Small system builders, studios and workshops want to put an ordinary desktop-format computer into a 19-inch rack, often a shallow one. They need an empty 4U rackmount chassis that they fill with standard parts: board, supply, cards and drives. It runs all day in dusty indoor rooms. It hangs from the front posts, since no rails are supplied. A technician unbolts it, pulls it forward and works from above.

The firm makes enclosures. It cuts, punches, presses, folds, welds, machines and coats metal, and has the usual suppliers of mouldings, castings, extrusions, electronics, cable sets, foam and fasteners.

| Subject | Target or limit |
|---|---|
| Rack, EIA-310 | front 482.6 mm wide, hole columns 465.1 mm apart, at most 177.8 mm high, at most 450 mm wide behind the posts |
| Depth behind the posts' face | at most 400 mm |
| Reach in front of it | at most 60 mm |
| Main board | ATX, 305 x 244 mm, nine fixings; I/O opening 158.75 x 44.45 mm |
| Cards | seven at 20.32 mm, up to 270 mm long |
| Supply | ATX, 150 x 86 x 140 mm, up to 2.5 kg |
| Drives | six 3.5-inch, 0.7 kg each |
| Other equipment, supply included | 12 kg |
| Empty mass | at most 7 kg |
| Pull on each handle | 150 N |
| Heat | 250 W at no more than 15 K air rise, intake filtered |
| Front | power and reset buttons (1.5 to 5 N), two lamps, two USB 2.0 ports |
| Earth | at most 0.1 ohm from the supply's seat to any outer panel |
| Service | board, cards and drives fitted from above with a cross-head screwdriver |
| Volume | 3,000 a year |
| Cost | €55 ex works; €50,000 for tools |

**Design reasoning**

Left and right are as seen from the rear. Heights count from the front panel's lower edge.

**1. Fit board, supply and drives into a shallow box**

The body is 430 mm wide over the tray's sides, 428 inside. A supply lying flat needs 150 + 305 = 455 mm beside the board, so it stands on edge: 86 + 305 = 391 mm.

The board's front edge lies 261 mm from the rear wall. Drives in front of it would need 261 + 147 + 28 for fan, foam and panel = 436 mm, over the 400 mm limit. Turned crosswise they would need 391 mm, which leaves under 10 mm for a cage and the board's plugs. So the drives hang above the board, and the body is 350 mm deep. They stand on edge at 30 mm pitch. Two flat stacks of three would be 203 mm wide, against about 176 mm. The price is only 40 mm between board and cage.

The cage ends left of the first card. Cards run past it to the fans, 305 mm from their brackets.

**2. Keep the floor off the unit below**

All large sheets are 1.0 mm DC01 steel, the cheapest material that gives stiffness and earth together. They total about 0.69 m², or 5.4 kg. At 1.2 mm they would add 1.1 kg and bring the case to 7.3 kg, over the limit.

The floor lies 1.8 mm above the top of a standard unit below. I estimate 1.4 mm sag under 120 N, still to be tested. At 0.8 mm thickness, stiffness falls to 0.8³ = 0.51 and the sag would be about 2.7 mm, so 1.0 mm stays.

The tray is floor and two sides in one piece, with 5 mm hems that stiffen the upper edges. The rear wall's flanges lie inside it, the front panel's outside.

**3. Hang 22 kg from two ears**

Case 6.2 kg, equipment 12 kg and drives 4.2 kg make 22.4 kg, or 220 N. With the weight 175 mm behind the posts, each ear takes 110 x 0.175 = 19.3 N m. The rear end drops, so the lower two rack screws of an ear pull about 212 N, 10.85 mm outside its leg. Averaged over the lower half of the 2 mm flange, that is 212 x 10.85 / 59 = 39 MPa. At the panel's 1 mm it would be 156 MPa, so the ears are separate.

Each ear has three M4 screws into clinch nuts in the tray's sides. The handle's 3.4 mm tongue lies between ear and body. Cups in the ear pass through it, so the screws clamp steel on steel and the plastic cannot creep and loosen them.

The handles are ABS, standing 48 mm before the panel. At 150 N a hollow grip with a section modulus near 400 mm³ sees 150 x 140 / 4 / 400 = 13 MPa.

**4. Put cards and sockets behind a recess**

Card tabs and their screws should lie inside the case, so the rear module's face is set 15 mm in. Its shelf carries the tabs and its foot takes the brackets' tips. One folded piece holds the I/O opening, seven slots and two seats for optional 60 mm fans, so their spacing depends on one punching and not on assembly.

A separate plate carries the supply. Another supply pattern then changes only that small sheet.

The board lies on nine hexagon spacers on clinched posts, its underside 14 mm above the floor. Five spare posts stop 5 mm below the board; spacers move to them for other boards.

**5. Let the drive cage out, and the board in**

A plate above and a cradle below hold the drives by their side holes. The cage rests on a bracket at the left side and a leg at the right. Below 84 mm the leg is cut back to start 268 mm from the rear wall, 7 mm clear of the board. Two M4 screws at the left and two M3 at the leg's foot free the whole cage upward, leg included.

**6. Move 14 l/s through foam**

250 W at 15 K needs 250 / (1.2 x 1005 x 15) = 13.8 l/s. Two 120 mm fans draw that through 87 cm² of slots, at 1.6 m/s. I estimate 17.8 l/s for both and only 8 l/s for one, so one will not do. By this estimate a third is not needed.

The fans clamp 3 mm foam against the panel, squeezed by 1 mm. Their struts face the foam and keep it off the blades, so they are reverse-blade fans.

**7. Guard the buttons and the leads**

One small board between the fans carries ports, lamps and switches. It sits on blind clinched standoffs, so no screw shows. The power button stands 3 mm proud; reset is flush, out of reach of a knock. The 18-way header has one pin pulled and the main-board plugs each have a way blocked, against reversed plugging.

**8. Close the lid without loose seams**

The lid slides 8 mm under the front panel's flange and takes two M4 screws behind and four M3 at the sides. Drawn back 23.5 mm it meets the drive plate's lip and lifts off. The plate's lips also prop it over the drives.

**How each family is made**

- Large sheets and cage pieces: turret punch, brake, powder coat. At 3,000 a year this needs turret forming tools but no press dies, and leaves most of the €50,000 for the cover, ear and handle tools. Threads are 1 mm extruded collars or clinched nuts and posts. Threads and earthing seats are masked.
- Slot covers: 0.8 mm galvanised strip on a progressive die, since 21,000 a year pay for it. The cable version changes one punch.
- Ears: progressive die, then brake and powder coat. One shape serves both sides.
- Handles: one injection mould for both sides, cored from outside, 1° draft.
- Filters: steel-rule die. Front board: etched, drilled and soldered.
- Bought: fans, switches, LEDs, sockets, leads and plugs, standoffs, nuts, screws.
- Punched edges are brushed; that step is not yet costed.

**From bare tray to closed lid**

1. Press posts and nuts into the tray; screw in nine spacers.
2. Fit covers to the module; screw module and supply plate behind the rear wall.
3. Slide the rear wall into the tray; screw it at the sides and from below.
4. Fit foam, fans and the soldered front board to the front panel.
5. Slide the panel on and screw it from below; add handles and ears.
6. Screw in the cage bracket; lower the assembled cage and fix it.
7. Slide the lid home and screw it.

**Against the brief**

- Rack: met. 482.6 mm wide, 177 of 177.8 high, 443.4 of 450 over the ears' legs; the slots take the 465.1 columns.
- Depth: met, 352 of 400 mm with screw heads. Front reach: met, 50 of 60 mm.
- Board, I/O opening and seven slots: met, with nine ATX fixings, 158.75 x 44.45 mm and 20.32 mm pitch. Tall coolers must stand clear of the cage.
- Card length: met, 305 mm for 270.
- Supply: the size is met, though its lower edge clears two screw collars by only 0.1 mm, and the plate's slots let it sit 1 mm higher; 2.5 kg hanging from its end is to be tested. There is no ledge, so it is held by hand while its screws go in.
- Six drives: the fit is met, 26.1 mm drives at 30 mm pitch; the cage under their 4.2 kg is to be tested. The two bays in front of the supply want angled plugs, and changing a drive means lifting out the cage.
- 12 kg equipment: to be tested; the floor's sag leaves about 0.4 mm.
- Hanging from the ears: to be tested. Once its rack screws are out, a full 22.4 kg case has nothing under it and can drop on the technician. The fitting instructions must therefore call for a rack shelf that bears this weight, in the unit below with its top close under the case, and for two people to lift the case across to a bench and back: drawn out by half, it tips off the shelf. The shelf is not supplied; the user would have to buy it. The brief has a technician pull the case forward and work from above, with no rails supplied, so this stays open: the buyer must be asked to accept shelf, helper and bench, or to allow telescopic rails.
- Empty mass: met, 6.2 of 7 kg.
- Handle pull: 13 MPa by calculation, to be tested.
- Heat: to be tested. With one fan stopped the flow probably falls short, and no flap stops air running back through it; the brief sets no limit for that case, but a fan alarm would warn of it. Foam is vacuumed through the grille; replacing it means removing the fan.
- Front controls: met, with two lamps, two USB ports and 3 N switches, within 1.5 to 5 N. Reset is flush and may want a pen tip for its 2.5 mm travel.
- Earth: to be tested. Bare seats and toothed heads serve it.
- Service: met for board and cards, whose cross-head screws go in from above. Drives miss it: their lower screws go in from below, with the cage out. The cradle must change, or the buyer agree to this. Only moving spacers for another board needs a spanner.
- Cost and tools: not costed; both sums are due before release, against €55 and €50,000. Plain steel, one main gauge, shared punching and dies only for repeated pieces serve them.

design.py (build123d, millimetres) builds the pieces and their assembly, and ends with product, the parts list, where each made piece names the folder of its shop programs. Its other words: bodies: what moves as one, the first standing still; joins: how the copies of a body hold; joints: a tree, each at 0 in the pose drawn; after: joints that move first; holds_by: the pair that keeps a setting, or hand, or load; lifts_off: kept on by its weight, or free to be pulled out; stops: copies that meet at the end of a range; cables: drawn only; order: each copy with the way it comes from, and how far; show: about six seconds of the product at work; stands: false if it is held, hung or bolted down; mounted: what a wall, door or bench holds; comes_out: pulls right out; carries: the load of its use; yearly: how many are made in a year; spec: the ratings, loads, sizes and flows of such a product; turn: leaves its place by turning; tools: tool points with their payload. Part 1 of 2:

FILE: design.py
"""4U rackmount ATX chassis. The rear wall is at y = 0, the front panel at y = D, the supply bay at -x."""
import math

from build123d import *


# Shell
W, D, H = 430, 350, 177  # over the tray's sides; rear wall to front face; EIA-310 4U panel
T, R = 1, 1  # sheet and inside bend radius; the brushed break of its cut edges is left off
BEND = R + T  # what a bend takes from an outside size
PLAY = 0.3  # between flanges that slide over each other
COLLAR = 1  # height of an extruded, tapped collar
SIDE = W / 2
OUTER = SIDE + PLAY + T  # outside of the lid's and the front panel's side flanges
INNER = SIDE - T - PLAY  # outside of the rear wall's side flanges
FLOOR = 2 * T  # top of the floor; the front panel's flange lies under it
MID = H / 2
HEM, HEM_R = 5, 0.5
LID_Z = H - 2 * T - PLAY  # underside of the lid, which slides in under the front panel's flange
LID_EDGE, LID_SEAM, ARCH, ARCH_Z = 162, 0.6, (15, 10), 163.3
LID_TUCK, LID_LIP, LID_NOTCH = 8, 10, 5  # how far it lies under that flange; the lip that stiffens it there, and its corners
FRONT_FLANGE, REAR_FLANGE, REAR_LIP = 18, 12.5, 6.5
FRONT_SIDE = 22  # the front panel's side flanges, behind the handles

# Rear wall
WINDOW_X, WINDOW_Z, WINDOW_R = (-107.8, 201), (12.8, 125), 8
VENT_D, VENT_PITCH, VENT_COUNT, VENT_X, VENT_Z = 3, (8.6, 8.2), (10, 3), (-62.5, 47), 151.6
PORT, PORT_AT, PORT_HOLE_PITCH, PORT_HOLE_Z = (14, 8), (166.5, 151.4), 20, 157.5
LOW_ROW = 8.1

# ATX supply, 150 x 86, on edge
PSU_X, PSU_Z = -127, 16.2
PSU_HOLES = [(PSU_X - dx, PSU_Z + dz) for dx, dz in ((0, 0), (0, 138), (64, 138), (74, 24))]  # ATX12V, 6-32
PSU_SLOT = (5.5, 4)
PSU_WINDOW_X, PSU_WINDOW_Z = (-205.5, -121), (11, 158.7)  # its lower edge clears the lowest screws
PLATE_X, PLATE_Z = (-211, -118.5), (4, 171)
KEY_X, KEY_Z, KEY_D, KEY_W, KEY_FOOT, KEY_CHAMFER = -163, 108.3, 80, 66, 13, 8
PSU_SCREW_X, PSU_SCREW_Z = (-194.5, -132), 165.8

# ATX board: columns and rows count from the datum hole
RECESS = 15
DATUM_X, DATUM_Y = 183, RECESS + 12.27
STANDOFF_D, STANDOFF_L = 4.2, 10  # self-clinching; the head that sinks into the sheet is left off
ATX_ROWS = {0: (0, 124.46), 22.86: (281.94,), 154.94: (0, 124.46, 281.94), 227.33: (0, 124.46, 281.94)}
SPARE_ROWS = {0: (78.74, 195.58, 281.94), 154.94: (58.42,), 227.33: (58.42,)}  # for other boards; without a spacer they stay clear of it
SPACER_AF, SPACER_L, SPACER_STUD, SPACER_BORE = 5.5, 5, 6, 3.5  # seats a 3.96 board hole; goes only where the board has one
POST_TOP = FLOOR - T + STANDOFF_L
BOARD_Z, BOARD_T = POST_TOP + SPACER_L, 1.57
ATX_POSTS, SPARE_POSTS = ([(DATUM_X - column, DATUM_Y + row) for row, columns in rows.items() for column in columns]
                          for rows in (ATX_ROWS, SPARE_ROWS))
IO_W, IO_H, IO_BORDER = 158.75, 44.45, 2.5  # ATX I/O opening, and the bare border that earths its shield
IO_X, IO_Z = DATUM_X - 131.98 - IO_W / 2, BOARD_Z - 2.24 + IO_H / 2

# Rear module
MODULE_X, MODULE_LIP_X = (-117.2, 199), (-108.9, 210)
SHELF = BOARD_Z + BOARD_T + 108.26  # PCIe: underside of a seated card's tab
SHELF_LIP, SILL_LIP, SILL_END = 136.5, 11.2, 53
HIGH_ROW = 131
FOOT_Z, FOOT_W, RELIEF = 7.5, 7.5, 2  # the ledge that takes the brackets' tips, and turns down to close on the floor
GRILLE_X, GRILLE_R, GRILLE_ROWS, GRILLE_PITCH, GRILLE_SLOT, GRILLE_WEB = (-61.5, 3.5), 26, 9, 6, 3, 4
GRILLE_Z = 94
REAR_FAN_PITCH = 50  # fan 60
SHIELD_HOLES, SHIELD_HOLE = [(-95.2, 61.6), (37.3, 61.6)], 3
SLOT_PITCH, SLOT_W, SLOT_FOOT = 20.32, 13, 25.4  # PCI
SLOT_X = [65.5 + i * SLOT_PITCH for i in range(7)]
WEB_X = [x + SLOT_PITCH / 2 for x in SLOT_X[:-1]]
RIB, RIB_Z = (94, 2, 0.6), 71  # length, width, height
POCKET_Z, POCKET_WEB, TIP_SLOT = (12.5, 17), 4.5, 11

# Slot cover, PCI bracket 120 x 18.42
COVER_T, COVER_L, COVER_W = 0.8, 120, 18.42
TIP_W, TIP_L = 10.2, 7.3
TAB_X, TAB_L, TAB_DROP, TAB_NOTCH = (-12.7, 6.35), 11.4, 2, 4.4
TAB_SCREW = (-9.5, -5.5)
COVER_BOSS, COVER_MID = (87, 11, 0.6), -54
COVER_HOLE, COVER_HOLE_PITCH, CROSS, CABLE_HOLE = 3.5, 72.5, (5.5, 1.2), (17, 9)

# Front panel, fans and filters
FAN_X = (-120, 120)
FAN_S, FAN_T, FAN_P, FAN_HOLE, FAN_FLANGE = 120, 25, 105, 4.3, 4  # fan 120
FAN_BORE, FAN_HUB, FAN_BLADES, FAN_ARM = 115.6, 42, 7, (4.4, 3.4)
INLET_SLOT, INLET_PITCH, INLET_ROWS, INLET_COLUMNS = (16, 3), (23, 5), 21, 5
FILTER, FILTER_T, FILTER_SQUEEZE, FILTER_HOLE = (160, 132), 3, 1, 5  # the fan screws set the squeeze; drawn unsqueezed
FAN_Y = D - T - FILTER_T + FILTER_SQUEEZE

# Front board, seen from the front: u to the right, v up
PCB_Z, PCB_T, PCB_STANDOFF = 135.5, 1.6, 14
PCB_U, PCB_V = (-28, 24), (-17, 15)
PCB_HOLES, PCB_HOLE = [(-21.5, 11), (20, -13)], 3.2  # the clinched posts keep 6 from the panel's cut-outs
ROWS = (4.75, -4.75)
USB_U, LED_U, SWITCH_U, HEADER_AT = 9, -4, -14, (-24.5, -2.5)
USB_MOUTH, USB_WALL, USB_FLARE = (12.5, 5.12), 0.3, (14.4, 7)  # USB type A
USB_PINS, USB_LEGS = [(u, -1) for u in (-3.5, -1, 1, 3.5)], [(-6.4, 0), (6.4, 0)]
LED_D, LED_SPACER, LED_PINS = 3, 9.5, [(0, -1.27), (0, 1.27)]
SWITCH_W, SWITCH_H, STEM, TRAVEL, CAP_D, POWER_CAP = 7, 7.2, 3, 2.5, 6.5, 17
RESET_CAP = PCB_STANDOFF  # flush with the panel, out of reach of a knock or of a finger on the power button
SWITCH_PINS = [(u, v) for v in (-2.5, 2.5) for u in (-2, 0, 2)]
HEADER_PITCH, HEADER_WAYS, HEADER_PIN, HEADER_BAR, PLUG_L = 2, 9, 0.5, 3.5, 12
HEADER_PINS = [(u * HEADER_PITCH / 2, (i - HEADER_WAYS // 2) * HEADER_PITCH) for i in range(HEADER_WAYS) for u in (-1, 1)]
HEADER_KEY = 2  # this pin is pulled and the plug's way is blocked, so that the plug fits one way only
# Each core's pin on the header, signal, colour, and way on the main board's Intel front panel or USB 2.0 header
PANEL_CORES = [(8, "POWER_SW", "red", 6), (9, "GND", "white", 8), (10, "DISK_LED+", "blue", 1), (7, "DISK_LED-", "white", 3),
               (18, "POWER_LED+", "green", 2), (15, "POWER_LED-", "white", 4), (16, "RESET_SW", "black", 7), (17, "GND", "white", 5)]
USB_CORES = [(14, "+5V_A", "red", 1), (11, "A_D-", "white", 3), (12, "A_D+", "green", 5), (13, "GND", "black", 7),
             (6, "+5V_B", "red", 2), (3, "B_D-", "white", 4), (4, "B_D+", "green", 6), (5, "GND", "black", 8),
             (1, "GND", "black", 10)]  # the last is the screen's drain wire
PIN_HOLE, LEG_HOLE, TAIL = 0.9, 2.2, 2.8
PCB_TOP = Location(Plane((0, D - PCB_STANDOFF, PCB_Z), (-1, 0, 0), (0, 1, 0)))

# Ears and handles
RACK_W, RACK_PITCH, RACK_SLOT = 482.6, 465.1, (10, 7)  # EIA-310, M6
RACK_X = RACK_PITCH / 2 + 0.7
RACK_Z = [s * 50.8 + k * 12.7 for s in (-1, 1) for k in (-1, 0, 1)]  # EIA-310: the inner four meet the posts' holes
EAR_T, EAR_LEG, EAR_CORNER = 2, 27, 2
EAR_SCREW_Y, EAR_SCREW_Z = -15, (-51, 0, 51)
TONGUE, TONGUE_ROOT = 3.4, 0.3  # the handle's plate between ear and side; how far before the panel it ends
EAR_CUP = (9, 9, TONGUE)  # sunk through the tongue, so that each screw clamps steel on steel
CUP_PLAY, CUP_LAND = 0.1, 0.6  # of the tongue's conical holes
HANDLE_IN, HANDLE_GAP, HANDLE_WALL, DRAFT = 9.3, 0.2, 2.8, 1
HANDLE_LINE = [(HANDLE_GAP, MID), (26, MID - 2), (48, 67.5)]
GRIP_LINE = [(4, 70), (23, 70), (34, 60.5)]
GRIP_R, GRIP_STEP, HANDLE_RIB, HANDLE_RIB_Z = 4, (4, 0.6), 1.6, (-60, -30, 0, 30, 60)
HANDLE_FILLET = 1.5  # half a wall: in the pockets, and at the tongue's root, where it clears the bends of panel and ear
TONGUE_POCKET, TONGUE_POCKET_Z = (11, 17, 1.2), (-76, -35, -16, 16, 35, 76)

# Drive cage
CAGE_X, CAGE_Y, CAGE_TOP, CAGE_LIP_X = (-210, 28), (220.5, 315.5), 165, (-197, 13)  # the plate ends short of the lid's side screw
CAGE_LIP = LID_Z - PLAY - CAGE_TOP  # the lips prop the lid
DRIVE_W, DRIVE_HOLES, DRIVE_BASE = 101.6, 101.6, 6.35  # 3.5-inch drive, SFF-8301: width; 6-32 side holes apart, and from its base
DRIVE_PITCH = 30
DRIVE_X, DRIVE_Y = [-9 - i * DRIVE_PITCH for i in range(6)], (235, 299.5)  # the plate meets a drive's middle and front holes
DRIVE_BOSS, DRIVE_SLOT = (17, 8, 1.6), (13, 4)
GUIDE = (7.5, 9)  # length and width of the lanced tabs between the drives; a drive laid against them meets its slots
GUIDE_X = [x + DRIVE_BASE + PLAY + (T + GUIDE[0]) / 2 for x in DRIVE_X[1:]]
CAGE_RIB, CAGE_RIB_AT = (180, 28, 1), (-91, 267.5)
CRADLE_X, CRADLE_Y, CRADLE_LIP = (-182, 0), (224, 312), 10
RAIL_Y = (DRIVE_Y[1] - DRIVE_HOLES, DRIVE_Y[1])  # two ribs under the drives meet their rear and front holes
RAIL, RAIL_R, RAIL_EDGE, RAIL_ARM, RAIL_GUIDE = (172, 17, DRIVE_BOSS[2]), 4, 12.5, 20, 21
LOOM_WINDOW = (162, 46, 3)  # between the rails, over the main board's power plug
CRADLE_FLOOR = CAGE_TOP - T - 2 * DRIVE_BOSS[2] - DRIVE_W - 2 * PLAY
SUPPORT_Y, SUPPORT_LIP, BRACKET_FOOT, LEG_Y, LEG_KNEE, LEG_FOOT = (226, 315), 16.5, 77, 268, 84, 13
LEG_POSTS = [(35, 275), (35, 308)]  # beside the plate, where a screwdriver reaches from above
SSD_HOLES, SSD_AT = (76.6, 61.72), (269, 122)  # 2.5-inch drive, SFF-8201, M3: on the leg, and in the last bay
SIDE_HOLES = [(307, 146.5), (237, 146.5), (301, 85), (201, 85)]
DIMPLE, DIMPLE_HOLE = (8, 8, 1.5), 4
DIMPLES = [(199.5 + dy / 2, 81.5 + dz / 2) for dy in (-44.45, 44.45) for dz in (-95.25, 95.25)]  # 3.5-inch drive, bottom holes

# Screws: thread, pitch, length, head, height of the head (0: countersunk). Threads, clinch holes and the seats of the
# shell's screws are kept bare of paint; the toothed heads bite there, and bond each panel to the supply's earth
REAR_SCREW = (3, 0.5, 4, 7, 1.4)
LID_SCREW = (4, 0.7, 6, 8, 3.1)
SLOT_SCREW = (3.5, 0.794, 4.8, 6.8, 2.4)  # 6-32 UNC
CAGE_SCREW = (4, 0.7, 6, 9.4, 2.5)
PCB_SCREW = (3, 0.5, 6, 5.6, 2.4)
FLUSH_SCREW = (3, 0.5, 5, 5, 0)
EAR_SCREW = (4, 0.7, 10, 8, 3.1)
FAN_SCREW = (5, -2, 10, 6.7, 0)
PORT_SCREW = (2, 0.4, 5, 4, 0)  # comes with the user's socket
CLEAR = 0.5  # a clearance hole over its screw
SINK = 0.7  # depth of a coined countersink, in thicknesses
NUTS, NUT_SHANK_L = {3: (6.3, 1.5, 4.2), 4: (7.9, 2, 5.4)}, 0.9  # self-clinching M3 and M4: body, height, shank

UP, DOWN = (Align.CENTER, Align.CENTER, Align.MIN), (Align.CENTER, Align.CENTER, Align.MAX)
X, Y, Z = Vector(1, 0, 0), Vector(0, 1, 0), Vector(0, 0, 1)


def seats(out, points, along=None):
    """Places on a sheet's face, each with its z pointing out of it."""
    return [Location(Plane(origin=p, x_dir=along, z_dir=out)) for p in points]


def both_sides(x, points):
    return [seat for s in (-1, 1) for seat in seats(s * X, [(s * x, y, z) for y, z in points])]


NUT_SEATS = seats(-Y, [(46 + k * 127.5, 0, HIGH_ROW) for k in (-1, 0, 1)])
MODULE_SEATS = seats(-Y, [(x, 0, z) for x, z in ((-112, 102.5), (-112, 42), (205, 90), (205, 27.5), (46, LOW_ROW))])
PSU_SEATS = seats(-Y, [(x, 0, z) for x in PSU_SCREW_X for z in (LOW_ROW, PSU_SCREW_Z)])
LID_REAR_SEATS = seats(-Y, [(x, -T, 167.5) for x in (-111.5, 111.5)])
LID_SIDE_SEATS = both_sides(OUTER, [(43, 166.5), (310, 166.5)])
WALL_SIDE_SEATS = both_sides(SIDE, [(7.5, 18), (7.5, 152)])
WALL_FLOOR_SEATS = seats(-Z, [(x, 7.5, FLOOR - T) for x in (-170, 85, 170)])
SILL_SEATS = seats(-Z, [(x, 7.5, FLOOR - T) for x in (-85, 0)])  # through floor and rear wall into the module
PORT_SEATS = seats(-Y, [(PORT_AT[0] + s * PORT_HOLE_PITCH / 2, 0, PORT_HOLE_Z) for s in (-1, 1)])
REAR_FAN_SEATS = seats(-Y, [(x + i * REAR_FAN_PITCH / 2, RECESS, GRILLE_Z + j * REAR_FAN_PITCH / 2)
                            for x in GRILLE_X for i in (-1, 1) for j in (-1, 1)])
FRONT_SEATS = seats(-Z, [(x, D - 12, 0) for x in (-190, 0, 190)])
EAR_SEATS = both_sides(OUTER + EAR_T, [(D + EAR_SCREW_Y, MID + z) for z in EAR_SCREW_Z])
CUP_SEATS = seats(-X, [(TONGUE, EAR_SCREW_Y, z) for z in EAR_SCREW_Z])  # on ear and handle
FAN_SEATS = seats(Y, [(x + dx / 2, D, MID + dz / 2) for x in FAN_X for dx in (-FAN_P, FAN_P) for dz in (-FAN_P, FAN_P)])
SLOT_SEATS = seats(Z, [(x + TAB_SCREW[0], RECESS + T + TAB_SCREW[1], SHELF + COVER_T) for x in SLOT_X])
SIDE_SEATS = both_sides(SIDE, SIDE_HOLES)
BRACKET_SEATS = SIDE_SEATS[:3]
POST_SEATS = seats(Z, [(x, y, FLOOR - T) for x, y in ATX_POSTS + SPARE_POSTS + LEG_POSTS])
LEG_SEATS = seats(Z, [(x, y, POST_TOP + T) for x, y in LEG_POSTS])
CAGE_SEATS = seats(Z, [(x, y, CAGE_TOP) for x in (-204, 20.5) for y in (235, 307.5)])
CRADLE_SEATS = seats(Z, [(x, y, CAGE_TOP) for x, y in ((-187, 235), (-187, 292), (5, 235), (5, 299.5))])
FLUSH_SEATS = WALL_SIDE_SEATS + WALL_FLOOR_SEATS + SILL_SEATS + FRONT_SEATS + BRACKET_SEATS
PCB_SEATS = [PCB_TOP * Location((u, v, -PCB_T), (180, 0, 0)) for u, v in PCB_HOLES]
DIMPLE_SEATS = seats(-X, [(SIDE - T, y, z) for y, z in DIMPLES])
RIB_SEATS = seats(-Y, [(x, RECESS, RIB_Z) for x in WEB_X], Z)
CAGE_BOSS_SEATS = seats(-Z, [(x, y, CAGE_TOP - T) for x in DRIVE_X for y in DRIVE_Y], Y)
CAGE_RIB_SEATS = seats(-Z, [(*CAGE_RIB_AT, CAGE_TOP - T)], X)
CAGE_GUIDE_SEATS = seats(-Z, [(x, y, CAGE_TOP - T) for x in GUIDE_X for y in DRIVE_Y], X)
RAIL_SEATS = seats(Z, [(sum(CRADLE_X) / 2, y, CRADLE_FLOOR) for y in RAIL_Y], X)
RAIL_SLOT_SEATS = seats(Z, [(x, y, CRADLE_FLOOR) for x in DRIVE_X for y in RAIL_Y], Y)
RAIL_GUIDE_SEATS = seats(Z, [(x, y, CRADLE_FLOOR) for x in GUIDE_X for y in (RAIL_Y[0] + RAIL_GUIDE, RAIL_Y[1] - RAIL_GUIDE)], X)


# Sheet-metal features

def folded(plane, middle_line, start, end, t=T, r=R):
    """A sheet bent along its middle line, from start to end along the plane's normal."""
    with BuildPart() as strip:
        with BuildSketch(plane.offset(start)):
            with BuildLine():
                FilletPolyline(*middle_line, radius=r + t / 2)
            trace(line_width=t)
        extrude(amount=end - start)
    return strip.part


def upright(y):
    return Plane.XZ.offset(-y)


def panel(xs, ys, radius=0):
    """A rectangle between two pairs of edges."""
    with Locations((sum(xs) / 2, sum(ys) / 2)):
        size = xs[1] - xs[0], ys[1] - ys[0]
        RectangleRounded(*size, radius) if radius else Rectangle(*size)


def pierce(places, screw, depth=T):
    with Locations(*places):
        Cylinder((screw[0] + CLEAR) / 2, depth, align=DOWN, mode=Mode.SUBTRACT)


def countersink(places, screw, depth=T):
    pierce(places, (screw[3] - 2 * SINK * depth - CLEAR,), depth)
    with Locations(*places):
        Cone(0, screw[3] / 2, screw[3] / 2, align=DOWN, mode=Mode.SUBTRACT)


def tap(places, screw, under=T):
    """Extruded, tapped collars in the sheet that lies so far under the screws' seats."""
    with Locations(*[place * Pos(Z=-under) for place in places]):
        Cylinder((screw[0] + T) / 2, T + COLLAR, align=DOWN)
        Cylinder(screw[0] / 2, T + COLLAR, align=DOWN, mode=Mode.SUBTRACT)


def nut_holes(places, screw, under=T):
    """Holes for clinch nuts in the sheet that lies so far under the screws' seats."""
    with Locations(*[place * Pos(Z=-under) for place in places]):
        Cylinder(NUTS[screw[0]][2] / 2, T, align=DOWN, mode=Mode.SUBTRACT)


def emboss(places, size, t=T, corner=0):
    length, width, height = size
    with BuildPart() as boss:
        with BuildSketch():
            if corner:
                RectangleRounded(length + 2 * height, width + 2 * height, corner + height)
            elif length > width:
                SlotOverall(length + 2 * height, width + 2 * height)
            else:
                Circle(width / 2 + height)
        extrude(amount=height, taper=45)
    with Locations(*places):
        add(boss.part)
        add(Pos(Z=-t) * boss.part, mode=Mode.SUBTRACT)


def lance(places, size):
    """Tabs cut on three sides, and turned up square at their -x end."""
    length, width = size
    with Locations(*places):
        Box(length, width, T, align=DOWN, mode=Mode.SUBTRACT)
        with Locations((-length / 2, 0, -T)):
            Box(T, width, length + T / 2, align=UP)


# Shell

def make_tray():
    x, z, fold = SIDE - T / 2, FLOOR - T / 2, HEM_R + T / 2
    top = LID_Z - PLAY - T / 2 - fold
    with BuildPart() as tray:
        add(folded(Plane.XZ, [(-x, top), (-x, z), (x, z), (x, top)], BEND - D, -R))
        with BuildSketch(upright(R)):
            with BuildLine():
                CenterArc((x - fold, top), fold, 0, 180)
                Line((x - 2 * fold, top), (x - 2 * fold, LID_Z - HEM))
            trace(line_width=T)
            mirror(about=Plane.YZ)
        extrude(amount=D - BEND - R, dir=Y)
        with Locations(*POST_SEATS):
            Cylinder(STANDOFF_D / 2, T, align=UP, mode=Mode.SUBTRACT)
        countersink(WALL_SIDE_SEATS + WALL_FLOOR_SEATS + SILL_SEATS + SIDE_SEATS, FLUSH_SCREW)
        tap(FRONT_SEATS, FLUSH_SCREW)
        tap(LID_SIDE_SEATS, FLUSH_SCREW, T + PLAY)
        nut_holes(EAR_SEATS, EAR_SCREW, EAR_T + T + PLAY)
        emboss(DIMPLE_SEATS, DIMPLE)
        with Locations(*DIMPLE_SEATS):
            Hole(DIMPLE_HOLE / 2, 2 * DIMPLE[2])
    return tray.part


def make_rear_wall():
    x, y, low, high = INNER - T / 2, T / 2, FLOOR + T / 2, LID_Z - T / 2
    with BuildPart() as wall:
        add(folded(Plane.YZ, [(REAR_FLANGE, low), (y, low), (y, high), (REAR_LIP, high)], BEND + R - INNER, INNER - BEND - R))
        add(folded(Plane.XY, [(-x, REAR_FLANGE), (-x, y), (x, y), (x, REAR_FLANGE)], FLOOR + BEND, LID_Z - HEM - T))
        with BuildSketch(upright(T)):
            panel(WINDOW_X, WINDOW_Z, WINDOW_R)
            panel(PSU_WINDOW_X, PSU_WINDOW_Z)
            with Locations(*[(x, VENT_Z) for x in VENT_X]), GridLocations(*VENT_PITCH, *VENT_COUNT):
                Circle(VENT_D / 2)
            with Locations(PORT_AT):
                Rectangle(*PORT)
        extrude(amount=T, mode=Mode.SUBTRACT)
        countersink(PORT_SEATS, PORT_SCREW)
        pierce(NUT_SEATS + MODULE_SEATS + PSU_SEATS, REAR_SCREW)
        pierce(SILL_SEATS, FLUSH_SCREW, 2 * T)
        nut_holes(LID_REAR_SEATS, LID_SCREW)
        tap(WALL_SIDE_SEATS, FLUSH_SCREW, T + PLAY)
        tap(WALL_FLOOR_SEATS, FLUSH_SCREW)
    return wall.part

def make_front_panel():
    x, y, back = OUTER - T / 2, D - T / 2, D - FRONT_FLANGE
    with BuildPart() as front:
        add(folded(Plane.YZ, [(back, T / 2), (y, T / 2), (y, H - T / 2), (back, H - T / 2)], BEND - OUTER, OUTER - BEND))
        add(folded(Plane.XY, [(-x, D - FRONT_SIDE), (-x, y), (x, y), (x, D - FRONT_SIDE)], BEND, H - BEND))
        with BuildSketch(upright(D)):
            with Locations(*[(x, MID) for x in FAN_X]):
                for columns, rows in ((INLET_COLUMNS, INLET_ROWS // 2), (INLET_COLUMNS - 1, INLET_ROWS // 2 + 1)):
                    with GridLocations(INLET_PITCH[0], 2 * INLET_PITCH[1], columns, rows):
                        SlotOverall(*INLET_SLOT)
        extrude(amount=T, mode=Mode.SUBTRACT)
        with BuildSketch(Plane(PCB_TOP).offset(PCB_STANDOFF)):
            for v in ROWS:
                with Locations((USB_U, v)):
                    RectangleRounded(USB_FLARE[0] + CLEAR, USB_FLARE[1] + CLEAR, 1)
                with Locations((LED_U, v)):
                    Circle((LED_D + CLEAR) / 2)
                with Locations((SWITCH_U, v)):
                    Circle(CAP_D / 2 + 0.35)
            with Locations(*PCB_HOLES):
                Circle(STANDOFF_D / 2)
        extrude(amount=-T, mode=Mode.SUBTRACT)
        countersink(FAN_SEATS, FAN_SCREW)
        countersink(FRONT_SEATS, FLUSH_SCREW)
        pierce(EAR_SEATS, EAR_SCREW, EAR_T + T)
    return front.part


def make_lid():
    x, z, edge, front = OUTER - T / 2, LID_Z + T / 2, LID_EDGE, D - FRONT_FLANGE + LID_TUCK
    lip = SIDE - 3 * T - 2 * HEM_R  # half the width of the front lip, which passes between the hems
    with BuildPart() as lid:
        add(folded(Plane.XZ, [(-x, edge), (-x, z), (x, z), (x, edge)], EAR_LEG + LID_SEAM - D, -R))  # ends short of the handles
        add(folded(Plane.YZ, [(-T / 2, edge), (-T / 2, z), (front - LID_NOTCH, z)], BEND - OUTER, OUTER - BEND))
        add(folded(Plane.YZ, [(front - LID_NOTCH, z), (front - T / 2, z), (front - T / 2, LID_Z + T - LID_LIP)], -lip, lip))
        with BuildSketch(upright(0)):  # the rear flange covers the ends of the side flanges
            panel((-OUTER, OUTER), (edge, LID_Z - R))
        extrude(amount=T)
        with BuildSketch(upright(0)):  # arches over the supply plate's screws
            with Locations(*[(x, ARCH_Z) for x in PSU_SCREW_X]):
                SlotOverall(*ARCH, rotation=90)
        extrude(amount=T, mode=Mode.SUBTRACT)
        pierce(LID_REAR_SEATS, LID_SCREW)
        countersink(LID_SIDE_SEATS, FLUSH_SCREW)
    return lid.part


# Rear fittings

def make_supply_plate():
    with BuildPart() as plate:
        with BuildSketch(upright(2 * T)):
            panel(PLATE_X, PLATE_Z)
            with Locations((KEY_X, KEY_FOOT)):
                Rectangle(KEY_W, KEY_Z - KEY_FOOT, align=(Align.CENTER, Align.MIN), mode=Mode.SUBTRACT)
            chamfer(vertices().filter_by_position(Axis.Y, KEY_FOOT - T, KEY_FOOT + T), KEY_CHAMFER)
            with Locations((KEY_X, KEY_Z)):
                Circle(KEY_D / 2, mode=Mode.SUBTRACT)
            with Locations(*PSU_HOLES):
                SlotOverall(*PSU_SLOT, rotation=90, mode=Mode.SUBTRACT)
        extrude(amount=T)
        tap(PSU_SEATS, REAR_SCREW)
    return plate.part


def make_rear_module():
    face, lip, shelf, sill, foot = RECESS + T / 2, T + T / 2, SHELF - T / 2, FLOOR + T + T / 2, FOOT_Z + T / 2
    left, right = MODULE_X[0] + T / 2, MODULE_X[1] - T / 2
    first, last, knee, toe = MODULE_X[0] + BEND, MODULE_X[1] - BEND, FOOT_Z + BEND, face + FOOT_W
    with BuildPart() as module:
        add(folded(Plane.YZ, [(lip, SHELF_LIP), (lip, shelf), (face, shelf), (face, knee)], first, last))
        add(folded(Plane.XY, [(MODULE_LIP_X[0], lip), (left, lip), (left, face), (right, face), (right, lip),
                              (MODULE_LIP_X[1], lip)], SILL_LIP + T, SHELF - BEND))
        add(folded(Plane.YZ, [(face, knee), (face, sill), (lip, sill), (lip, SILL_LIP)], first, SILL_END))
        add(folded(Plane.YZ, [(face, SLOT_FOOT), (face, foot), (toe, foot), (toe, FLOOR + PLAY)], SILL_END + RELIEF, last))
        with BuildSketch(upright(RECESS + T)):
            with Locations((IO_X, IO_Z)):
                Rectangle(IO_W, IO_H)
            with Locations(*SHIELD_HOLES):
                Circle(SHIELD_HOLE / 2)
            with Locations(*[(x, GRILLE_Z) for x in GRILLE_X]):
                for row in range(GRILLE_ROWS):
                    z = (row - GRILLE_ROWS // 2) * GRILLE_PITCH
                    length = round(math.sqrt(GRILLE_R ** 2 - z ** 2) - GRILLE_WEB / 2)
                    with Locations((0, z)), GridLocations(length + GRILLE_WEB, 0, 2, 1):
                        SlotOverall(length, GRILLE_SLOT)
            starts = [SILL_END + T] + [x + POCKET_WEB / 2 for x in SLOT_X]
            ends = [x - POCKET_WEB / 2 for x in SLOT_X] + [last - BEND]
            for xs in zip(starts, ends):
                panel(xs, POCKET_Z)
        extrude(amount=T, mode=Mode.SUBTRACT)
        with BuildSketch(upright(RECESS + T + R + 0.2)):  # card openings and tip slots run through their bends
            for x in SLOT_X:
                panel((x - SLOT_W / 2, x + SLOT_W / 2), (SLOT_FOOT, SHELF))
                panel((x - TIP_SLOT / 2, x + TIP_SLOT / 2), (FOOT_Z, knee + 0.2))
        extrude(amount=2 * R + T + 0.7, mode=Mode.SUBTRACT)
        emboss(RIB_SEATS, RIB)
        countersink(REAR_FAN_SEATS, FAN_SCREW)
        nut_holes(NUT_SEATS, REAR_SCREW)
        tap(MODULE_SEATS, REAR_SCREW)
        tap(SILL_SEATS, FLUSH_SCREW, 2 * T)
        tap(SLOT_SEATS, SLOT_SCREW, COVER_T)
    return module.part


def cover_outline():
    """The upright part of a slot cover, from the tab down the -x side and up the other."""
    half, tip = COVER_W / 2, TIP_W / 2
    lower = [(half, TIP_L + half - tip - COVER_L), (tip, TIP_L - COVER_L), (tip, -COVER_L)]
    left, right = ([(x, -TAB_DROP), (s * half, -TAB_DROP - abs(x - s * half))] + [(s * u, z) for u, z in lower]
                   for s, x in zip((-1, 1), TAB_X))
    return left + right[::-1]


def make_slot_cover(cable=False):
    with BuildPart() as cover:
        with BuildSketch(upright(COVER_T)):
            Polygon(*cover_outline(), align=None)
            fillet(vertices().group_by(Axis.Y)[0], 1)
        extrude(amount=COVER_T)
        middle = COVER_T / 2
        add(folded(Plane.YZ, [(middle, -TAB_DROP), (middle, middle), (-TAB_L, middle)], *TAB_X, COVER_T, COVER_T))
        fillet(edges().filter_by(Axis.Z).group_by(Axis.Y)[0], 1)
        with BuildSketch():
            with Locations((TAB_SCREW[0] - TAB_NOTCH / 2, TAB_SCREW[1])):
                SlotOverall(2 * TAB_NOTCH, TAB_NOTCH)
        extrude(amount=COVER_T, mode=Mode.SUBTRACT)
        emboss(seats(Y, [(0, COVER_T, COVER_MID)], Z), COVER_BOSS, COVER_T)
        with BuildSketch(upright(0)), Locations((0, COVER_MID)):
            with GridLocations(0, COVER_HOLE_PITCH, 1, 2):
                Circle(COVER_HOLE / 2)
            if cable:
                SlotOverall(*CABLE_HOLE, rotation=90)
            else:
                Rectangle(*CROSS)
                Rectangle(*CROSS, rotation=90)
        extrude(amount=-2 * COVER_T, mode=Mode.SUBTRACT)
    return cover.part


def make_cable_cover():
    return make_slot_cover(cable=True)


# Ears, handles and filters. Ear and handle have their origin on the front panel's edge, at half height.

def make_ear():
    leg, edge = TONGUE + EAR_T / 2, RACK_W / 2 - OUTER
    with BuildPart() as ear:
        add(folded(Plane.XY, [(leg, -EAR_LEG), (leg, -EAR_T / 2), (edge, -EAR_T / 2)], -MID, MID, EAR_T, EAR_T))
        fillet(edges().filter_by(Axis.Y).group_by(Axis.X)[-1] + edges().filter_by(Axis.X).group_by(Axis.Y)[0], EAR_CORNER)
        with BuildSketch(Plane.XZ), Locations(*[(RACK_X - OUTER, z) for z in RACK_Z]):
            SlotOverall(*RACK_SLOT)
        extrude(amount=EAR_T, mode=Mode.SUBTRACT)
        emboss(CUP_SEATS, EAR_CUP, EAR_T)
        with Locations(*CUP_SEATS):
            Hole((EAR_SCREW[0] + CLEAR) / 2, TONGUE)
    return ear.part


def handle_outline(half, radius):
    with BuildSketch() as outline:
        Polygon(*[(y, -z) for y, z in half], *half[::-1], align=None)
        fillet(vertices().filter_by_position(Axis.X, HANDLE_GAP + 1, math.inf), radius)
    return outline.sketch


def make_handle():
    parting, depth, cup = Plane.YZ.offset(TONGUE), TONGUE + HANDLE_IN, EAR_CUP[0] / 2 + CUP_PLAY
    outside, grip = handle_outline(HANDLE_LINE, 2), handle_outline(GRIP_LINE, GRIP_R)
    with BuildPart() as pockets:  # cored from the outer side
        with BuildSketch(parting.offset(EAR_T)):
            add(outside)
            offset(amount=-HANDLE_WALL)
            add(offset(grip, HANDLE_WALL, mode=Mode.PRIVATE), mode=Mode.SUBTRACT)
            with Locations(*[(0, z) for z in HANDLE_RIB_Z]):
                Rectangle(H, HANDLE_RIB, mode=Mode.SUBTRACT)
        extrude(amount=HANDLE_WALL + GRIP_STEP[1] - depth - EAR_T, taper=DRAFT)
        fillet(edges().filter_by_position(Axis.X, -HANDLE_IN, TONGUE), HANDLE_FILLET)
    with BuildPart() as handle:
        for amount in (EAR_T, -depth):
            with BuildSketch(parting):
                add(outside)
            extrude(amount=amount, taper=DRAFT)
            with BuildSketch(parting):
                add(grip)
            extrude(amount=amount, taper=-DRAFT, mode=Mode.SUBTRACT)
        with BuildSketch(Plane.YZ.offset(-HANDLE_IN)):  # step round the grip
            add(grip)
            offset(amount=GRIP_STEP[0])
        extrude(amount=GRIP_STEP[1], mode=Mode.SUBTRACT)
        add(pockets.part, mode=Mode.SUBTRACT)
        with BuildSketch():  # the tongue, whose root runs out into the drafted back of the handle
            panel((0, TONGUE), (-EAR_LEG, TONGUE_ROOT))
            panel((-HANDLE_FILLET - HANDLE_GAP, TONGUE + HANDLE_FILLET + HANDLE_GAP), (TONGUE_ROOT, TONGUE_ROOT + HANDLE_GAP))
            fillet(vertices().group_by(Axis.Y)[1].sort_by(Axis.X)[1:3], HANDLE_FILLET)
        extrude(amount=MID - HANDLE_GAP, both=True)
        fillet(edges().group_by(Axis.Y)[0].filter_by(Axis.X), EAR_CORNER)
        with BuildSketch(Plane.YZ), Locations(*[(-EAR_LEG, z) for z in TONGUE_POCKET_Z]):
            RectangleRounded(2 * TONGUE_POCKET[0], TONGUE_POCKET[1], 2)
        extrude(amount=TONGUE_POCKET[2], mode=Mode.SUBTRACT)
        with Locations(*CUP_SEATS):
            Cone(cup + TONGUE, cup, TONGUE, align=UP, mode=Mode.SUBTRACT)
            Hole(cup + CUP_LAND, TONGUE)
    return handle.part


def make_filter():
    with BuildPart() as foam:
        with BuildSketch():
            RectangleRounded(*FILTER, 1)
            with GridLocations(FAN_P, FAN_P, 2, 2):
                Circle(FILTER_HOLE / 2, mode=Mode.SUBTRACT)
        extrude(amount=FILTER_T)
    return foam.part


# Drive cage

def drive_slots(places):
    with BuildPart() as slot:
        with BuildSketch():
            SlotOverall(*DRIVE_SLOT)
        extrude(amount=DRIVE_BOSS[2])
    with Locations(*places):
        add(slot.part, mode=Mode.SUBTRACT)


def ssd_holes(x):
    """The screw holes of a 2.5-inch drive, in the upright sheet from x to x + T."""
    pierce(seats(X, [(x + T, SSD_AT[0] + i * SSD_HOLES[0] / 2, SSD_AT[1] + j * SSD_HOLES[1] / 2) for i in (-1, 1) for j in (-1, 1)]), PCB_SCREW)


def make_drive_plate():
    z, top, rear, front = CAGE_TOP - T / 2, CAGE_TOP + CAGE_LIP, CAGE_Y[0] + T / 2, CAGE_Y[1] - T / 2
    with BuildPart() as plate:
        add(folded(Plane.YZ, [(rear, top), (rear, z), (front, z), (front, top)], *CAGE_X))
        with BuildSketch(Plane.XY.offset(CAGE_TOP - T)):  # the front lip stops short of both ends
            for xs in ((CAGE_X[0], CAGE_LIP_X[0]), (CAGE_LIP_X[1], CAGE_X[1])):
                panel(xs, (CAGE_Y[1] - BEND, CAGE_Y[1]))
        extrude(amount=T + CAGE_LIP, mode=Mode.SUBTRACT)
        lance(CAGE_GUIDE_SEATS, GUIDE)
        emboss(CAGE_BOSS_SEATS, DRIVE_BOSS)
        drive_slots(CAGE_BOSS_SEATS)
        emboss(CAGE_RIB_SEATS, CAGE_RIB)
        pierce(CAGE_SEATS, CAGE_SCREW)
        pierce(CRADLE_SEATS, REAR_SCREW)
    return plate.part


def make_drive_cradle():
    left, right, top, low = CRADLE_X[0] + T / 2, CRADLE_X[1] - T / 2, CAGE_TOP - T - T / 2, CRADLE_FLOOR - T / 2
    with BuildPart() as cradle:
        add(folded(Plane.XZ, [(CRADLE_X[0] - CRADLE_LIP, top), (left, top), (left, low), (right, low), (right, top),
                              (CRADLE_X[1] + CRADLE_LIP, top)], -CRADLE_Y[1], -CRADLE_Y[0]))
        add(folded(Plane.XZ, [(left, low + RAIL_ARM), (left, low), (right, low), (right, low + RAIL_ARM)],
                   -CRADLE_Y[0], RAIL_EDGE - RAIL_Y[0]))
        with BuildSketch(Plane.XY.offset(CRADLE_FLOOR)), Locations((sum(CRADLE_X) / 2, sum(RAIL_Y) / 2)):
            RectangleRounded(*LOOM_WINDOW)
        extrude(amount=-T, mode=Mode.SUBTRACT)
        emboss(RAIL_SEATS, RAIL, corner=RAIL_R)
        drive_slots(RAIL_SLOT_SEATS)
        lance(RAIL_GUIDE_SEATS, GUIDE)
        ssd_holes(CRADLE_X[0])
        tap(CRADLE_SEATS, REAR_SCREW)
    return cradle.part


def make_cage_bracket():
    x, top = T + T / 2 - SIDE, CAGE_TOP - T - T / 2
    with BuildPart() as bracket:
        add(folded(Plane.XZ, [(x, BRACKET_FOOT), (x, top), (x + SUPPORT_LIP, top)], -SUPPORT_Y[1], -SUPPORT_Y[0]))
        tap(BRACKET_SEATS, FLUSH_SCREW)
        nut_holes(CAGE_SEATS[:2], CAGE_SCREW)
    return bracket.part


def make_cage_leg():  # lifts out with the cage, and leaves the floor clear for the main board
    x, top, low = CAGE_X[1] - T / 2, CAGE_TOP - T - T / 2, POST_TOP + T / 2
    with BuildPart() as leg:
        add(folded(Plane.XZ, [(x, LEG_KNEE), (x, top), (x - SUPPORT_LIP, top)], -SUPPORT_Y[1], -SUPPORT_Y[0]))
        add(folded(Plane.XZ, [(x, LEG_KNEE), (x, low), (x + LEG_FOOT, low)], -SUPPORT_Y[1], -LEG_Y))
        pierce(LEG_SEATS, REAR_SCREW)
        ssd_holes(CAGE_X[1] - T)
        nut_holes(CAGE_SEATS[2:], CAGE_SCREW)
    return leg.part


# Front board and its parts, which stand on z = 0

def make_front_board():
    with BuildPart() as board:
        with BuildSketch():
            panel(PCB_U, PCB_V)
            with Locations(*PCB_HOLES):
                Circle(PCB_HOLE / 2, mode=Mode.SUBTRACT)
            for places, pins, hole in (([(USB_U, v) for v in ROWS], USB_PINS, PIN_HOLE),
                                       ([(USB_U, v) for v in ROWS], USB_LEGS, LEG_HOLE),
                                       ([(LED_U, v) for v in ROWS], LED_PINS, PIN_HOLE),
                                       ([(SWITCH_U, v) for v in ROWS], SWITCH_PINS, PIN_HOLE),
                                       ([HEADER_AT], HEADER_PINS, PIN_HOLE)):
                with Locations(*places), Locations(*pins):
                    Circle(hole / 2, mode=Mode.SUBTRACT)
        extrude(amount=PCB_T)
    return board.part


def tails(points, size=(0.5, 0.5)):
    with Locations(*points):
        Box(*size, TAIL, align=DOWN)

def make_usb_socket():
    shell = [side + 2 * USB_WALL for side in USB_MOUTH]
    with BuildPart() as socket:
        Box(*shell, PCB_STANDOFF, align=UP)
        with BuildSketch(Plane.XY.offset(PCB_STANDOFF)):
            RectangleRounded(*USB_FLARE, 1)
        extrude(amount=-0.6)
        with Locations((0, 0, PCB_STANDOFF)):
            Box(*USB_MOUTH, 9, align=DOWN, mode=Mode.SUBTRACT)
        with Locations((0, 1, 0)):  # tongue
            Box(11.1, 1.84, PCB_STANDOFF - 0.6, align=UP)
        tails(USB_PINS)
        tails(USB_LEGS, (USB_WALL, 1.8))
    return socket.part


def make_led():
    with BuildPart() as led:
        Cylinder(2, LED_SPACER + 1, align=UP)
        Cylinder(LED_D / 2, LED_SPACER + 5.2, align=UP)
        fillet(edges().sort_by(Axis.Z)[-1], LED_D / 2 - 0.1)
        tails(LED_PINS)
    return led.part


def make_switch():
    with BuildPart() as body:
        Box(SWITCH_W, SWITCH_W, SWITCH_H, align=UP)
        with Locations((0, 0, SWITCH_H)):
            Box(STEM + 0.2, STEM + 0.2, 1, align=DOWN, mode=Mode.SUBTRACT)
        with Locations((0, 0, SWITCH_H - 0.7)):  # room for the stem's foot
            Box(STEM + 1.2, STEM + 1.2, TRAVEL + 1.1, align=DOWN, mode=Mode.SUBTRACT)
        tails(SWITCH_PINS)
    return body.part


def make_button(top):
    with BuildPart() as button:
        with Locations((0, 0, SWITCH_H - 1.75)):
            Box(STEM + 1, STEM + 1, 1, align=UP)
            Box(STEM, STEM, 2 * TRAVEL, align=UP)
        with Locations((0, 0, top)):
            Cylinder(CAP_D / 2, top - SWITCH_H - TRAVEL - 0.2, align=DOWN)
        fillet(edges().sort_by(Axis.Z)[-1], 1)
    return button.part


def header_pins(side):
    """Angled pins: up from the board, then out along -x."""
    with BuildPart() as pins:
        for u, v in HEADER_PINS[:HEADER_KEY - 1] + HEADER_PINS[HEADER_KEY:]:
            rise = HEADER_PITCH + u
            with BuildSketch(upright(v)):
                panel((u - side / 2, u + side / 2), (-TAIL, rise + side / 2))
                panel((-HEADER_BAR - 4, u), (rise - side / 2, rise + side / 2))
            extrude(amount=side / 2, both=True)
    return pins.part


def make_header():
    with BuildPart() as header:
        with Locations((-HEADER_BAR, 0)):
            Box(1.5, HEADER_WAYS * HEADER_PITCH, 2 * HEADER_PITCH, align=(Align.MIN, Align.CENTER, Align.MIN))
        add(header_pins(HEADER_PIN))
    return header.part


def make_harness_plug():
    with BuildPart() as plug:
        with Locations((-HEADER_BAR - PLUG_L / 2, 0)):
            Box(PLUG_L, HEADER_WAYS * HEADER_PITCH, 2 * HEADER_PITCH, align=UP)
        add(header_pins(HEADER_PIN - 0.02), mode=Mode.SUBTRACT)  # the contacts grip the pins
    return plug.part


def make_plug(size, pitch, ways, rows, bore, key=0):
    """A plug on a loose lead; the wires enter at the origin's face. The way numbered key is blocked."""
    spots = [spot for n, spot in enumerate(GridLocations(pitch, pitch, ways, rows), 1) if n != key]
    with BuildPart() as plug:
        Box(*size, align=(Align.CENTER, Align.MIN, Align.MIN))
        with BuildSketch(upright(size[1])), Locations((0, size[2] / 2)), Locations(*spots):
            Circle(bore / 2)
        extrude(amount=size[1] / 2, mode=Mode.SUBTRACT)
    return plug.part


# Other bought parts

def make_fan_frame():
    with BuildPart() as frame:
        with BuildSketch(Plane.XY, Plane.XY.offset(FAN_T - FAN_FLANGE)):
            RectangleRounded(FAN_S, FAN_S, 6)
        extrude(amount=FAN_FLANGE)
        Cylinder(FAN_S / 2 - 0.2, FAN_T, align=UP)
        Cylinder(FAN_BORE / 2, FAN_T, align=UP, mode=Mode.SUBTRACT)
        Cylinder(FAN_HUB / 2, FAN_ARM[1], align=UP)  # motor's base
        for angle in (45, 135):
            Box(FAN_BORE + 2, *FAN_ARM, rotation=(0, 0, angle), align=UP)
        with GridLocations(FAN_P, FAN_P, 2, 2):
            Cylinder(FAN_HOLE / 2, FAN_T, align=UP, mode=Mode.SUBTRACT)
    return frame.part


def make_fan_rotor():
    low, high, tip = FAN_ARM[1] + 0.4, FAN_T - 0.5, FAN_BORE / 2 - 1.5
    with BuildPart() as blade:
        for r, lean in ((FAN_HUB / 2 - 4, 48), (tip + 2, 24)):
            c, s = math.cos(math.radians(lean)), math.sin(math.radians(lean))
            half = 0.43 * (high - low) / s
            with BuildSketch(Plane((r, 0, (low + high) / 2), (0, c, s), (1, 0, 0))):
                with BuildLine():
                    ThreePointArc((-half, 0), (0, half * 0.14 + 1.3), (half, 0))
                    ThreePointArc((half, 0), (0, half * 0.14), (-half, 0))
                make_face()
        loft()
        Cylinder(tip, FAN_T, align=UP, mode=Mode.INTERSECT)
    with BuildPart() as rotor:
        with Locations((0, 0, low)):
            Cylinder(FAN_HUB / 2, high - low, align=UP)
        fillet(edges().sort_by(Axis.Z)[-1], 1.5)
        with PolarLocations(0, FAN_BLADES):
            add(blade.part)
    return rotor.part


def make_standoff(length, bore):
    with BuildPart() as standoff:
        Cylinder(STANDOFF_D / 2, length, align=UP)
        with Locations((0, 0, length)):
            Hole(PCB_SCREW[0] / 2, bore)
    return standoff.part


def make_spacer():
    with BuildPart() as spacer:
        with BuildSketch():
            RegularPolygon(SPACER_AF / 2, 6, major_radius=False)
        extrude(amount=SPACER_L)
        Cylinder(PCB_SCREW[0] / 2, SPACER_STUD, align=DOWN)
        with Locations((0, 0, SPACER_L)):
            Hole(PCB_SCREW[0] / 2, SPACER_BORE)
    return spacer.part


def make_clinch_nut(thread):
    body, height, shank = NUTS[thread]
    with BuildPart() as nut:
        Cylinder(body / 2, height, align=UP)
        Cylinder(shank / 2, NUT_SHANK_L, align=DOWN)
        Hole(thread / 2)
    return nut.part


def make_screw(d, pitch, length, head, height):
    with BuildPart() as screw:
        Cylinder(d / 2, length, align=DOWN)
        chamfer(edges().sort_by(Axis.Z)[0], d / 10)
        if height:
            Cylinder(head / 2, height, align=UP)
            fillet(edges().sort_by(Axis.Z)[-1], 0.55 * height)
        else:
            Cone(d / 2, head / 2, (head - d) / 2, align=DOWN)
        with BuildSketch(Plane.XZ, Plane.YZ):  # cross recess
            Polygon((-d / 2, height), (0, height - 0.6 * d), (d / 2, height), align=None)
        extrude(amount=d / 8, both=True, mode=Mode.SUBTRACT)
    return screw.part


CORNERS = [Location((-OUTER, D, MID), (0, 180, 0)), Location((OUTER, D, MID))]
FANS = [Location((x, FAN_Y, MID), (90, 0, 0)) for x in FAN_X]
POWER_PLUG, BOARD_PLUG, BOARD_WAYS = (21, 24, 6.5), (12.7, 14, 5), (2.54, 5, 2)
POWER_PLUGS = [Location((-198, 105, FLOOR), (0, 0, 180)), Location((-180, 112, FLOOR), (0, 0, -50))]
BOARD_PLUGS = [Location((-187, 235, FLOOR)), Location((-204, 235, FLOOR + BOARD_PLUG[2]), (0, 180, 0))]

if __name__ == "__main__":
    cover, ear, handle, foam = make_slot_cover(), make_ear(), make_handle(), make_filter()
    frame, rotor, socket, led = make_fan_frame(), make_fan_rotor(), make_usb_socket(), make_led()
    switch, spacer, nut, large_nut = make_switch(), make_spacer(), make_clinch_nut(3), make_clinch_nut(4)
    standoff, board_standoff = make_standoff(STANDOFF_L, STANDOFF_L), make_standoff(PCB_STANDOFF, 7)
    behind = Location((0, 0, -2 * T), (180, 0, 0))
    power_plug = make_plug(POWER_PLUG, 5.08, 4, 1, 3)
    panel_plug, usb_plug = (make_plug(BOARD_PLUG, *BOARD_WAYS, 1, key) for key in (10, 9))
    rear_screw, lid_screw, slot_screw, cage_screw, board_screw, flush_screw, ear_screw, fan_screw = (
        make_screw(*size) for size in (REAR_SCREW, LID_SCREW, SLOT_SCREW, CAGE_SCREW, PCB_SCREW, FLUSH_SCREW, EAR_SCREW, FAN_SCREW))
    slots = [Location((x, RECESS + T, SHELF)) for x in SLOT_X]
    assembly = Compound(children=[
        Location() * make_tray(),  # Tray-1
        Location() * make_rear_wall(),  # Rear wall-1
        Location() * make_front_panel(),  # Front panel-1
        Location() * make_lid(),  # Lid-1
        Location() * make_supply_plate(),  # Supply plate-1
        Location() * make_rear_module(),  # Rear module-1
        *[place * cover for place in slots[:3] + slots[4:]],  # Slot cover
        slots[3] * make_cable_cover(),  # Cable cover-1
        *[place * ear for place in CORNERS],  # Ear
        *[place * handle for place in CORNERS],  # Handle
        *[Location((x, D - T, MID), (90, 0, 0)) * foam for x in FAN_X],  # Dust filter
        *[place * frame for place in FANS],  # Fan frame
        *[place * rotor for place in FANS],  # Fan rotor
        Location() * make_drive_plate(),  # Drive plate-1
        Location() * make_drive_cradle(),  # Drive cradle-1
        Location() * make_cage_bracket(),  # Cage bracket-1
        Location() * make_cage_leg(),  # Cage leg-1
        PCB_TOP * Pos(Z=-PCB_T) * make_front_board(),  # Front board-1
        *[PCB_TOP * Pos(USB_U, v) * socket for v in ROWS],  # USB socket
        PCB_TOP * Pos(LED_U, ROWS[0]) * led,  # Power LED-1
        PCB_TOP * Pos(LED_U, ROWS[1]) * led,  # Disk LED-1
        PCB_TOP * Pos(SWITCH_U, ROWS[0]) * switch,  # Reset switch-1
        PCB_TOP * Pos(SWITCH_U, ROWS[0]) * make_button(RESET_CAP),  # Reset button-1
        PCB_TOP * Pos(SWITCH_U, ROWS[1]) * switch,  # Power switch-1
        PCB_TOP * Pos(SWITCH_U, ROWS[1]) * make_button(POWER_CAP),  # Power button-1
        PCB_TOP * Pos(*HEADER_AT) * make_header(),  # Header-1
        PCB_TOP * Pos(*HEADER_AT) * make_harness_plug(),  # Harness plug-1
        *[place * power_plug for place in POWER_PLUGS],  # Fan plug
        BOARD_PLUGS[0] * panel_plug,  # Main board plug-1
        BOARD_PLUGS[1] * usb_plug,  # USB plug-1
        *[seat * standoff for seat in POST_SEATS],  # Standoff
        *[Location((x, y, POST_TOP)) * spacer for x, y in ATX_POSTS],  # Spacer
        *[PCB_TOP * Location((u, v, PCB_STANDOFF), (180, 0, 0)) * board_standoff for u, v in PCB_HOLES],  # Blind standoff
        *[seat * behind * nut for seat in NUT_SEATS],  # Clinch nut
        *[seat * Pos(Z=-EAR_T - PLAY) * behind * large_nut for seat in EAR_SEATS],  # Side clinch nut
        *[seat * behind * large_nut for seat in LID_REAR_SEATS + CAGE_SEATS],  # Large clinch nut
        *[seat * rear_screw for seat in NUT_SEATS + MODULE_SEATS + PSU_SEATS],  # Rear screw
        *[seat * rear_screw for seat in CRADLE_SEATS],  # Cradle screw
        *[seat * rear_screw for seat in LEG_SEATS],  # Leg screw
        *[seat * lid_screw for seat in LID_REAR_SEATS],  # Lid screw
        *[seat * flush_screw for seat in LID_SIDE_SEATS],  # Lid side screw
        *[seat * slot_screw for seat in SLOT_SEATS],  # Slot screw
        *[seat * cage_screw for seat in CAGE_SEATS],  # Cage screw
        *[seat * board_screw for seat in PCB_SEATS],  # Board screw
        *[seat * flush_screw for seat in FLUSH_SEATS],  # Flush screw
        *[seat * ear_screw for seat in EAR_SEATS],  # Ear screw
        *[seat * fan_screw for seat in FAN_SEATS],  # Fan screw
    ])


def made(folder, material="steel DC01", finish="#262628 paint"):
    return {"folder": folder, "material": material, "finish": finish}


def bought(name, material, finish, grams):
    return {"bought": name, "material": material, "finish": finish, "grams": grams}


def fastener(name, size, finish="zinc steel"):
    d, pitch, length, head, height = size
    start = 0 if height else (d - head) / 2
    return {"bought": name, "material": "steel", "finish": finish,
            "threads": [{"male": True, "d": d, "pitch": pitch, "from": [0, 0, start], "to": [0, 0, -length]}]}


def copies(name, first, last):
    return [f"{name}-{n}" for n in range(first, last + 1)]


def put(names, way, travel):
    return {"put": names, "from": way, "travel": travel}


def lead(d, colour, *points):
    return {"d": d, "finish": f"{colour} plastic", "through": [["case", at, way] for at, way in points]}


def header_end(pin):
    """Where a core leaves the harness plug, in line with that pin of the header."""
    u, v = HEADER_PINS[pin - 1]
    return (PCB_TOP * Pos(HEADER_AT[0] - HEADER_BAR - PLUG_L, HEADER_AT[1] + v, HEADER_PITCH + u)).position, X


def board_end(plug, way):
    """Where a core enters that way of a main board plug."""
    spot = GridLocations(BOARD_WAYS[0], *BOARD_WAYS).locations[way - 1].position
    return (plug * Pos(spot.X, 0, BOARD_PLUG[2] / 2 + spot.Y)).position, Y


FAN_NAME = "fan 120 x 25, reverse-blade, 12 V 5.4 W 108 CFM 70 Pa"  # blows inward
SWITCH_NAME = "PCB push switch 7 x 7, momentary, 30 V 0.1 A, 3 N, round {} cap"
WAFER_NAME = "wafer head screw M3x4, toothed under the head, cross recess"
BOARD_PARTS = ["USB socket-1", "USB socket-2", "Power LED-1", "Disk LED-1", "Power switch-1", "Reset switch-1", "Header-1"]
POSTS = copies("Standoff", 1, len(POST_SEATS))
LID_SCREWS = dict(zip(copies("Lid screw", 1, 2) + copies("Lid side screw", 1, 4),
                      [(seat, LID_SCREW) for seat in LID_REAR_SEATS] + [(seat, FLUSH_SCREW) for seat in LID_SIDE_SEATS]))
LID_BACK = D - FRONT_FLANGE + LID_TUCK - T - CAGE_Y[1]  # drawn back until its lip meets the cage, the lid lifts off
UNDONE = {f"undo {n + 1}": 360 * math.ceil((size[2] + LID_BACK * (size == LID_SCREW)) / size[1] + 1)
          for n, (seat, size) in enumerate(LID_SCREWS.values())}
FAN_FOOT = MID - FAN_S / 2

# Switch and lamp lines as a ribbon, the eight USB cores in a screened sleeve, and a pair for each fan
RIBBON = [lead(1.2, colour, header_end(pin), ((50, 318, 124 + k), (0, -2, -1)), ((36, 262, 42 + k), (-1, -2, -2)),
               ((-62, 128, 12 + k), (-1, -1, 0)), ((-145, 96, 14 + k), -X), ((-190, 165, 14 + k), Y), board_end(BOARD_PLUGS[0], way))
          for (pin, _, colour, way), k in zip(PANEL_CORES, (1.2 * (n - 3.5) for n in range(8)))]
SLEEVE = [((50, 330, 112), (0, -1, -4)), ((42, 275, 25), (0, -2, -1)), ((-45, 190, 5), (-1, -2, 0)), ((-110, 118, 5), -X),
          ((-168, 148, 5), (-1, 1, 0)), ((-204, 215, 5), Y)]
USB_LEAD = [lead(4, "black", *SLEEVE),
            *[lead(1, colour, header_end(pin), *SLEEVE, board_end(BOARD_PLUGS[1], way)) for pin, _, colour, way in USB_CORES]]
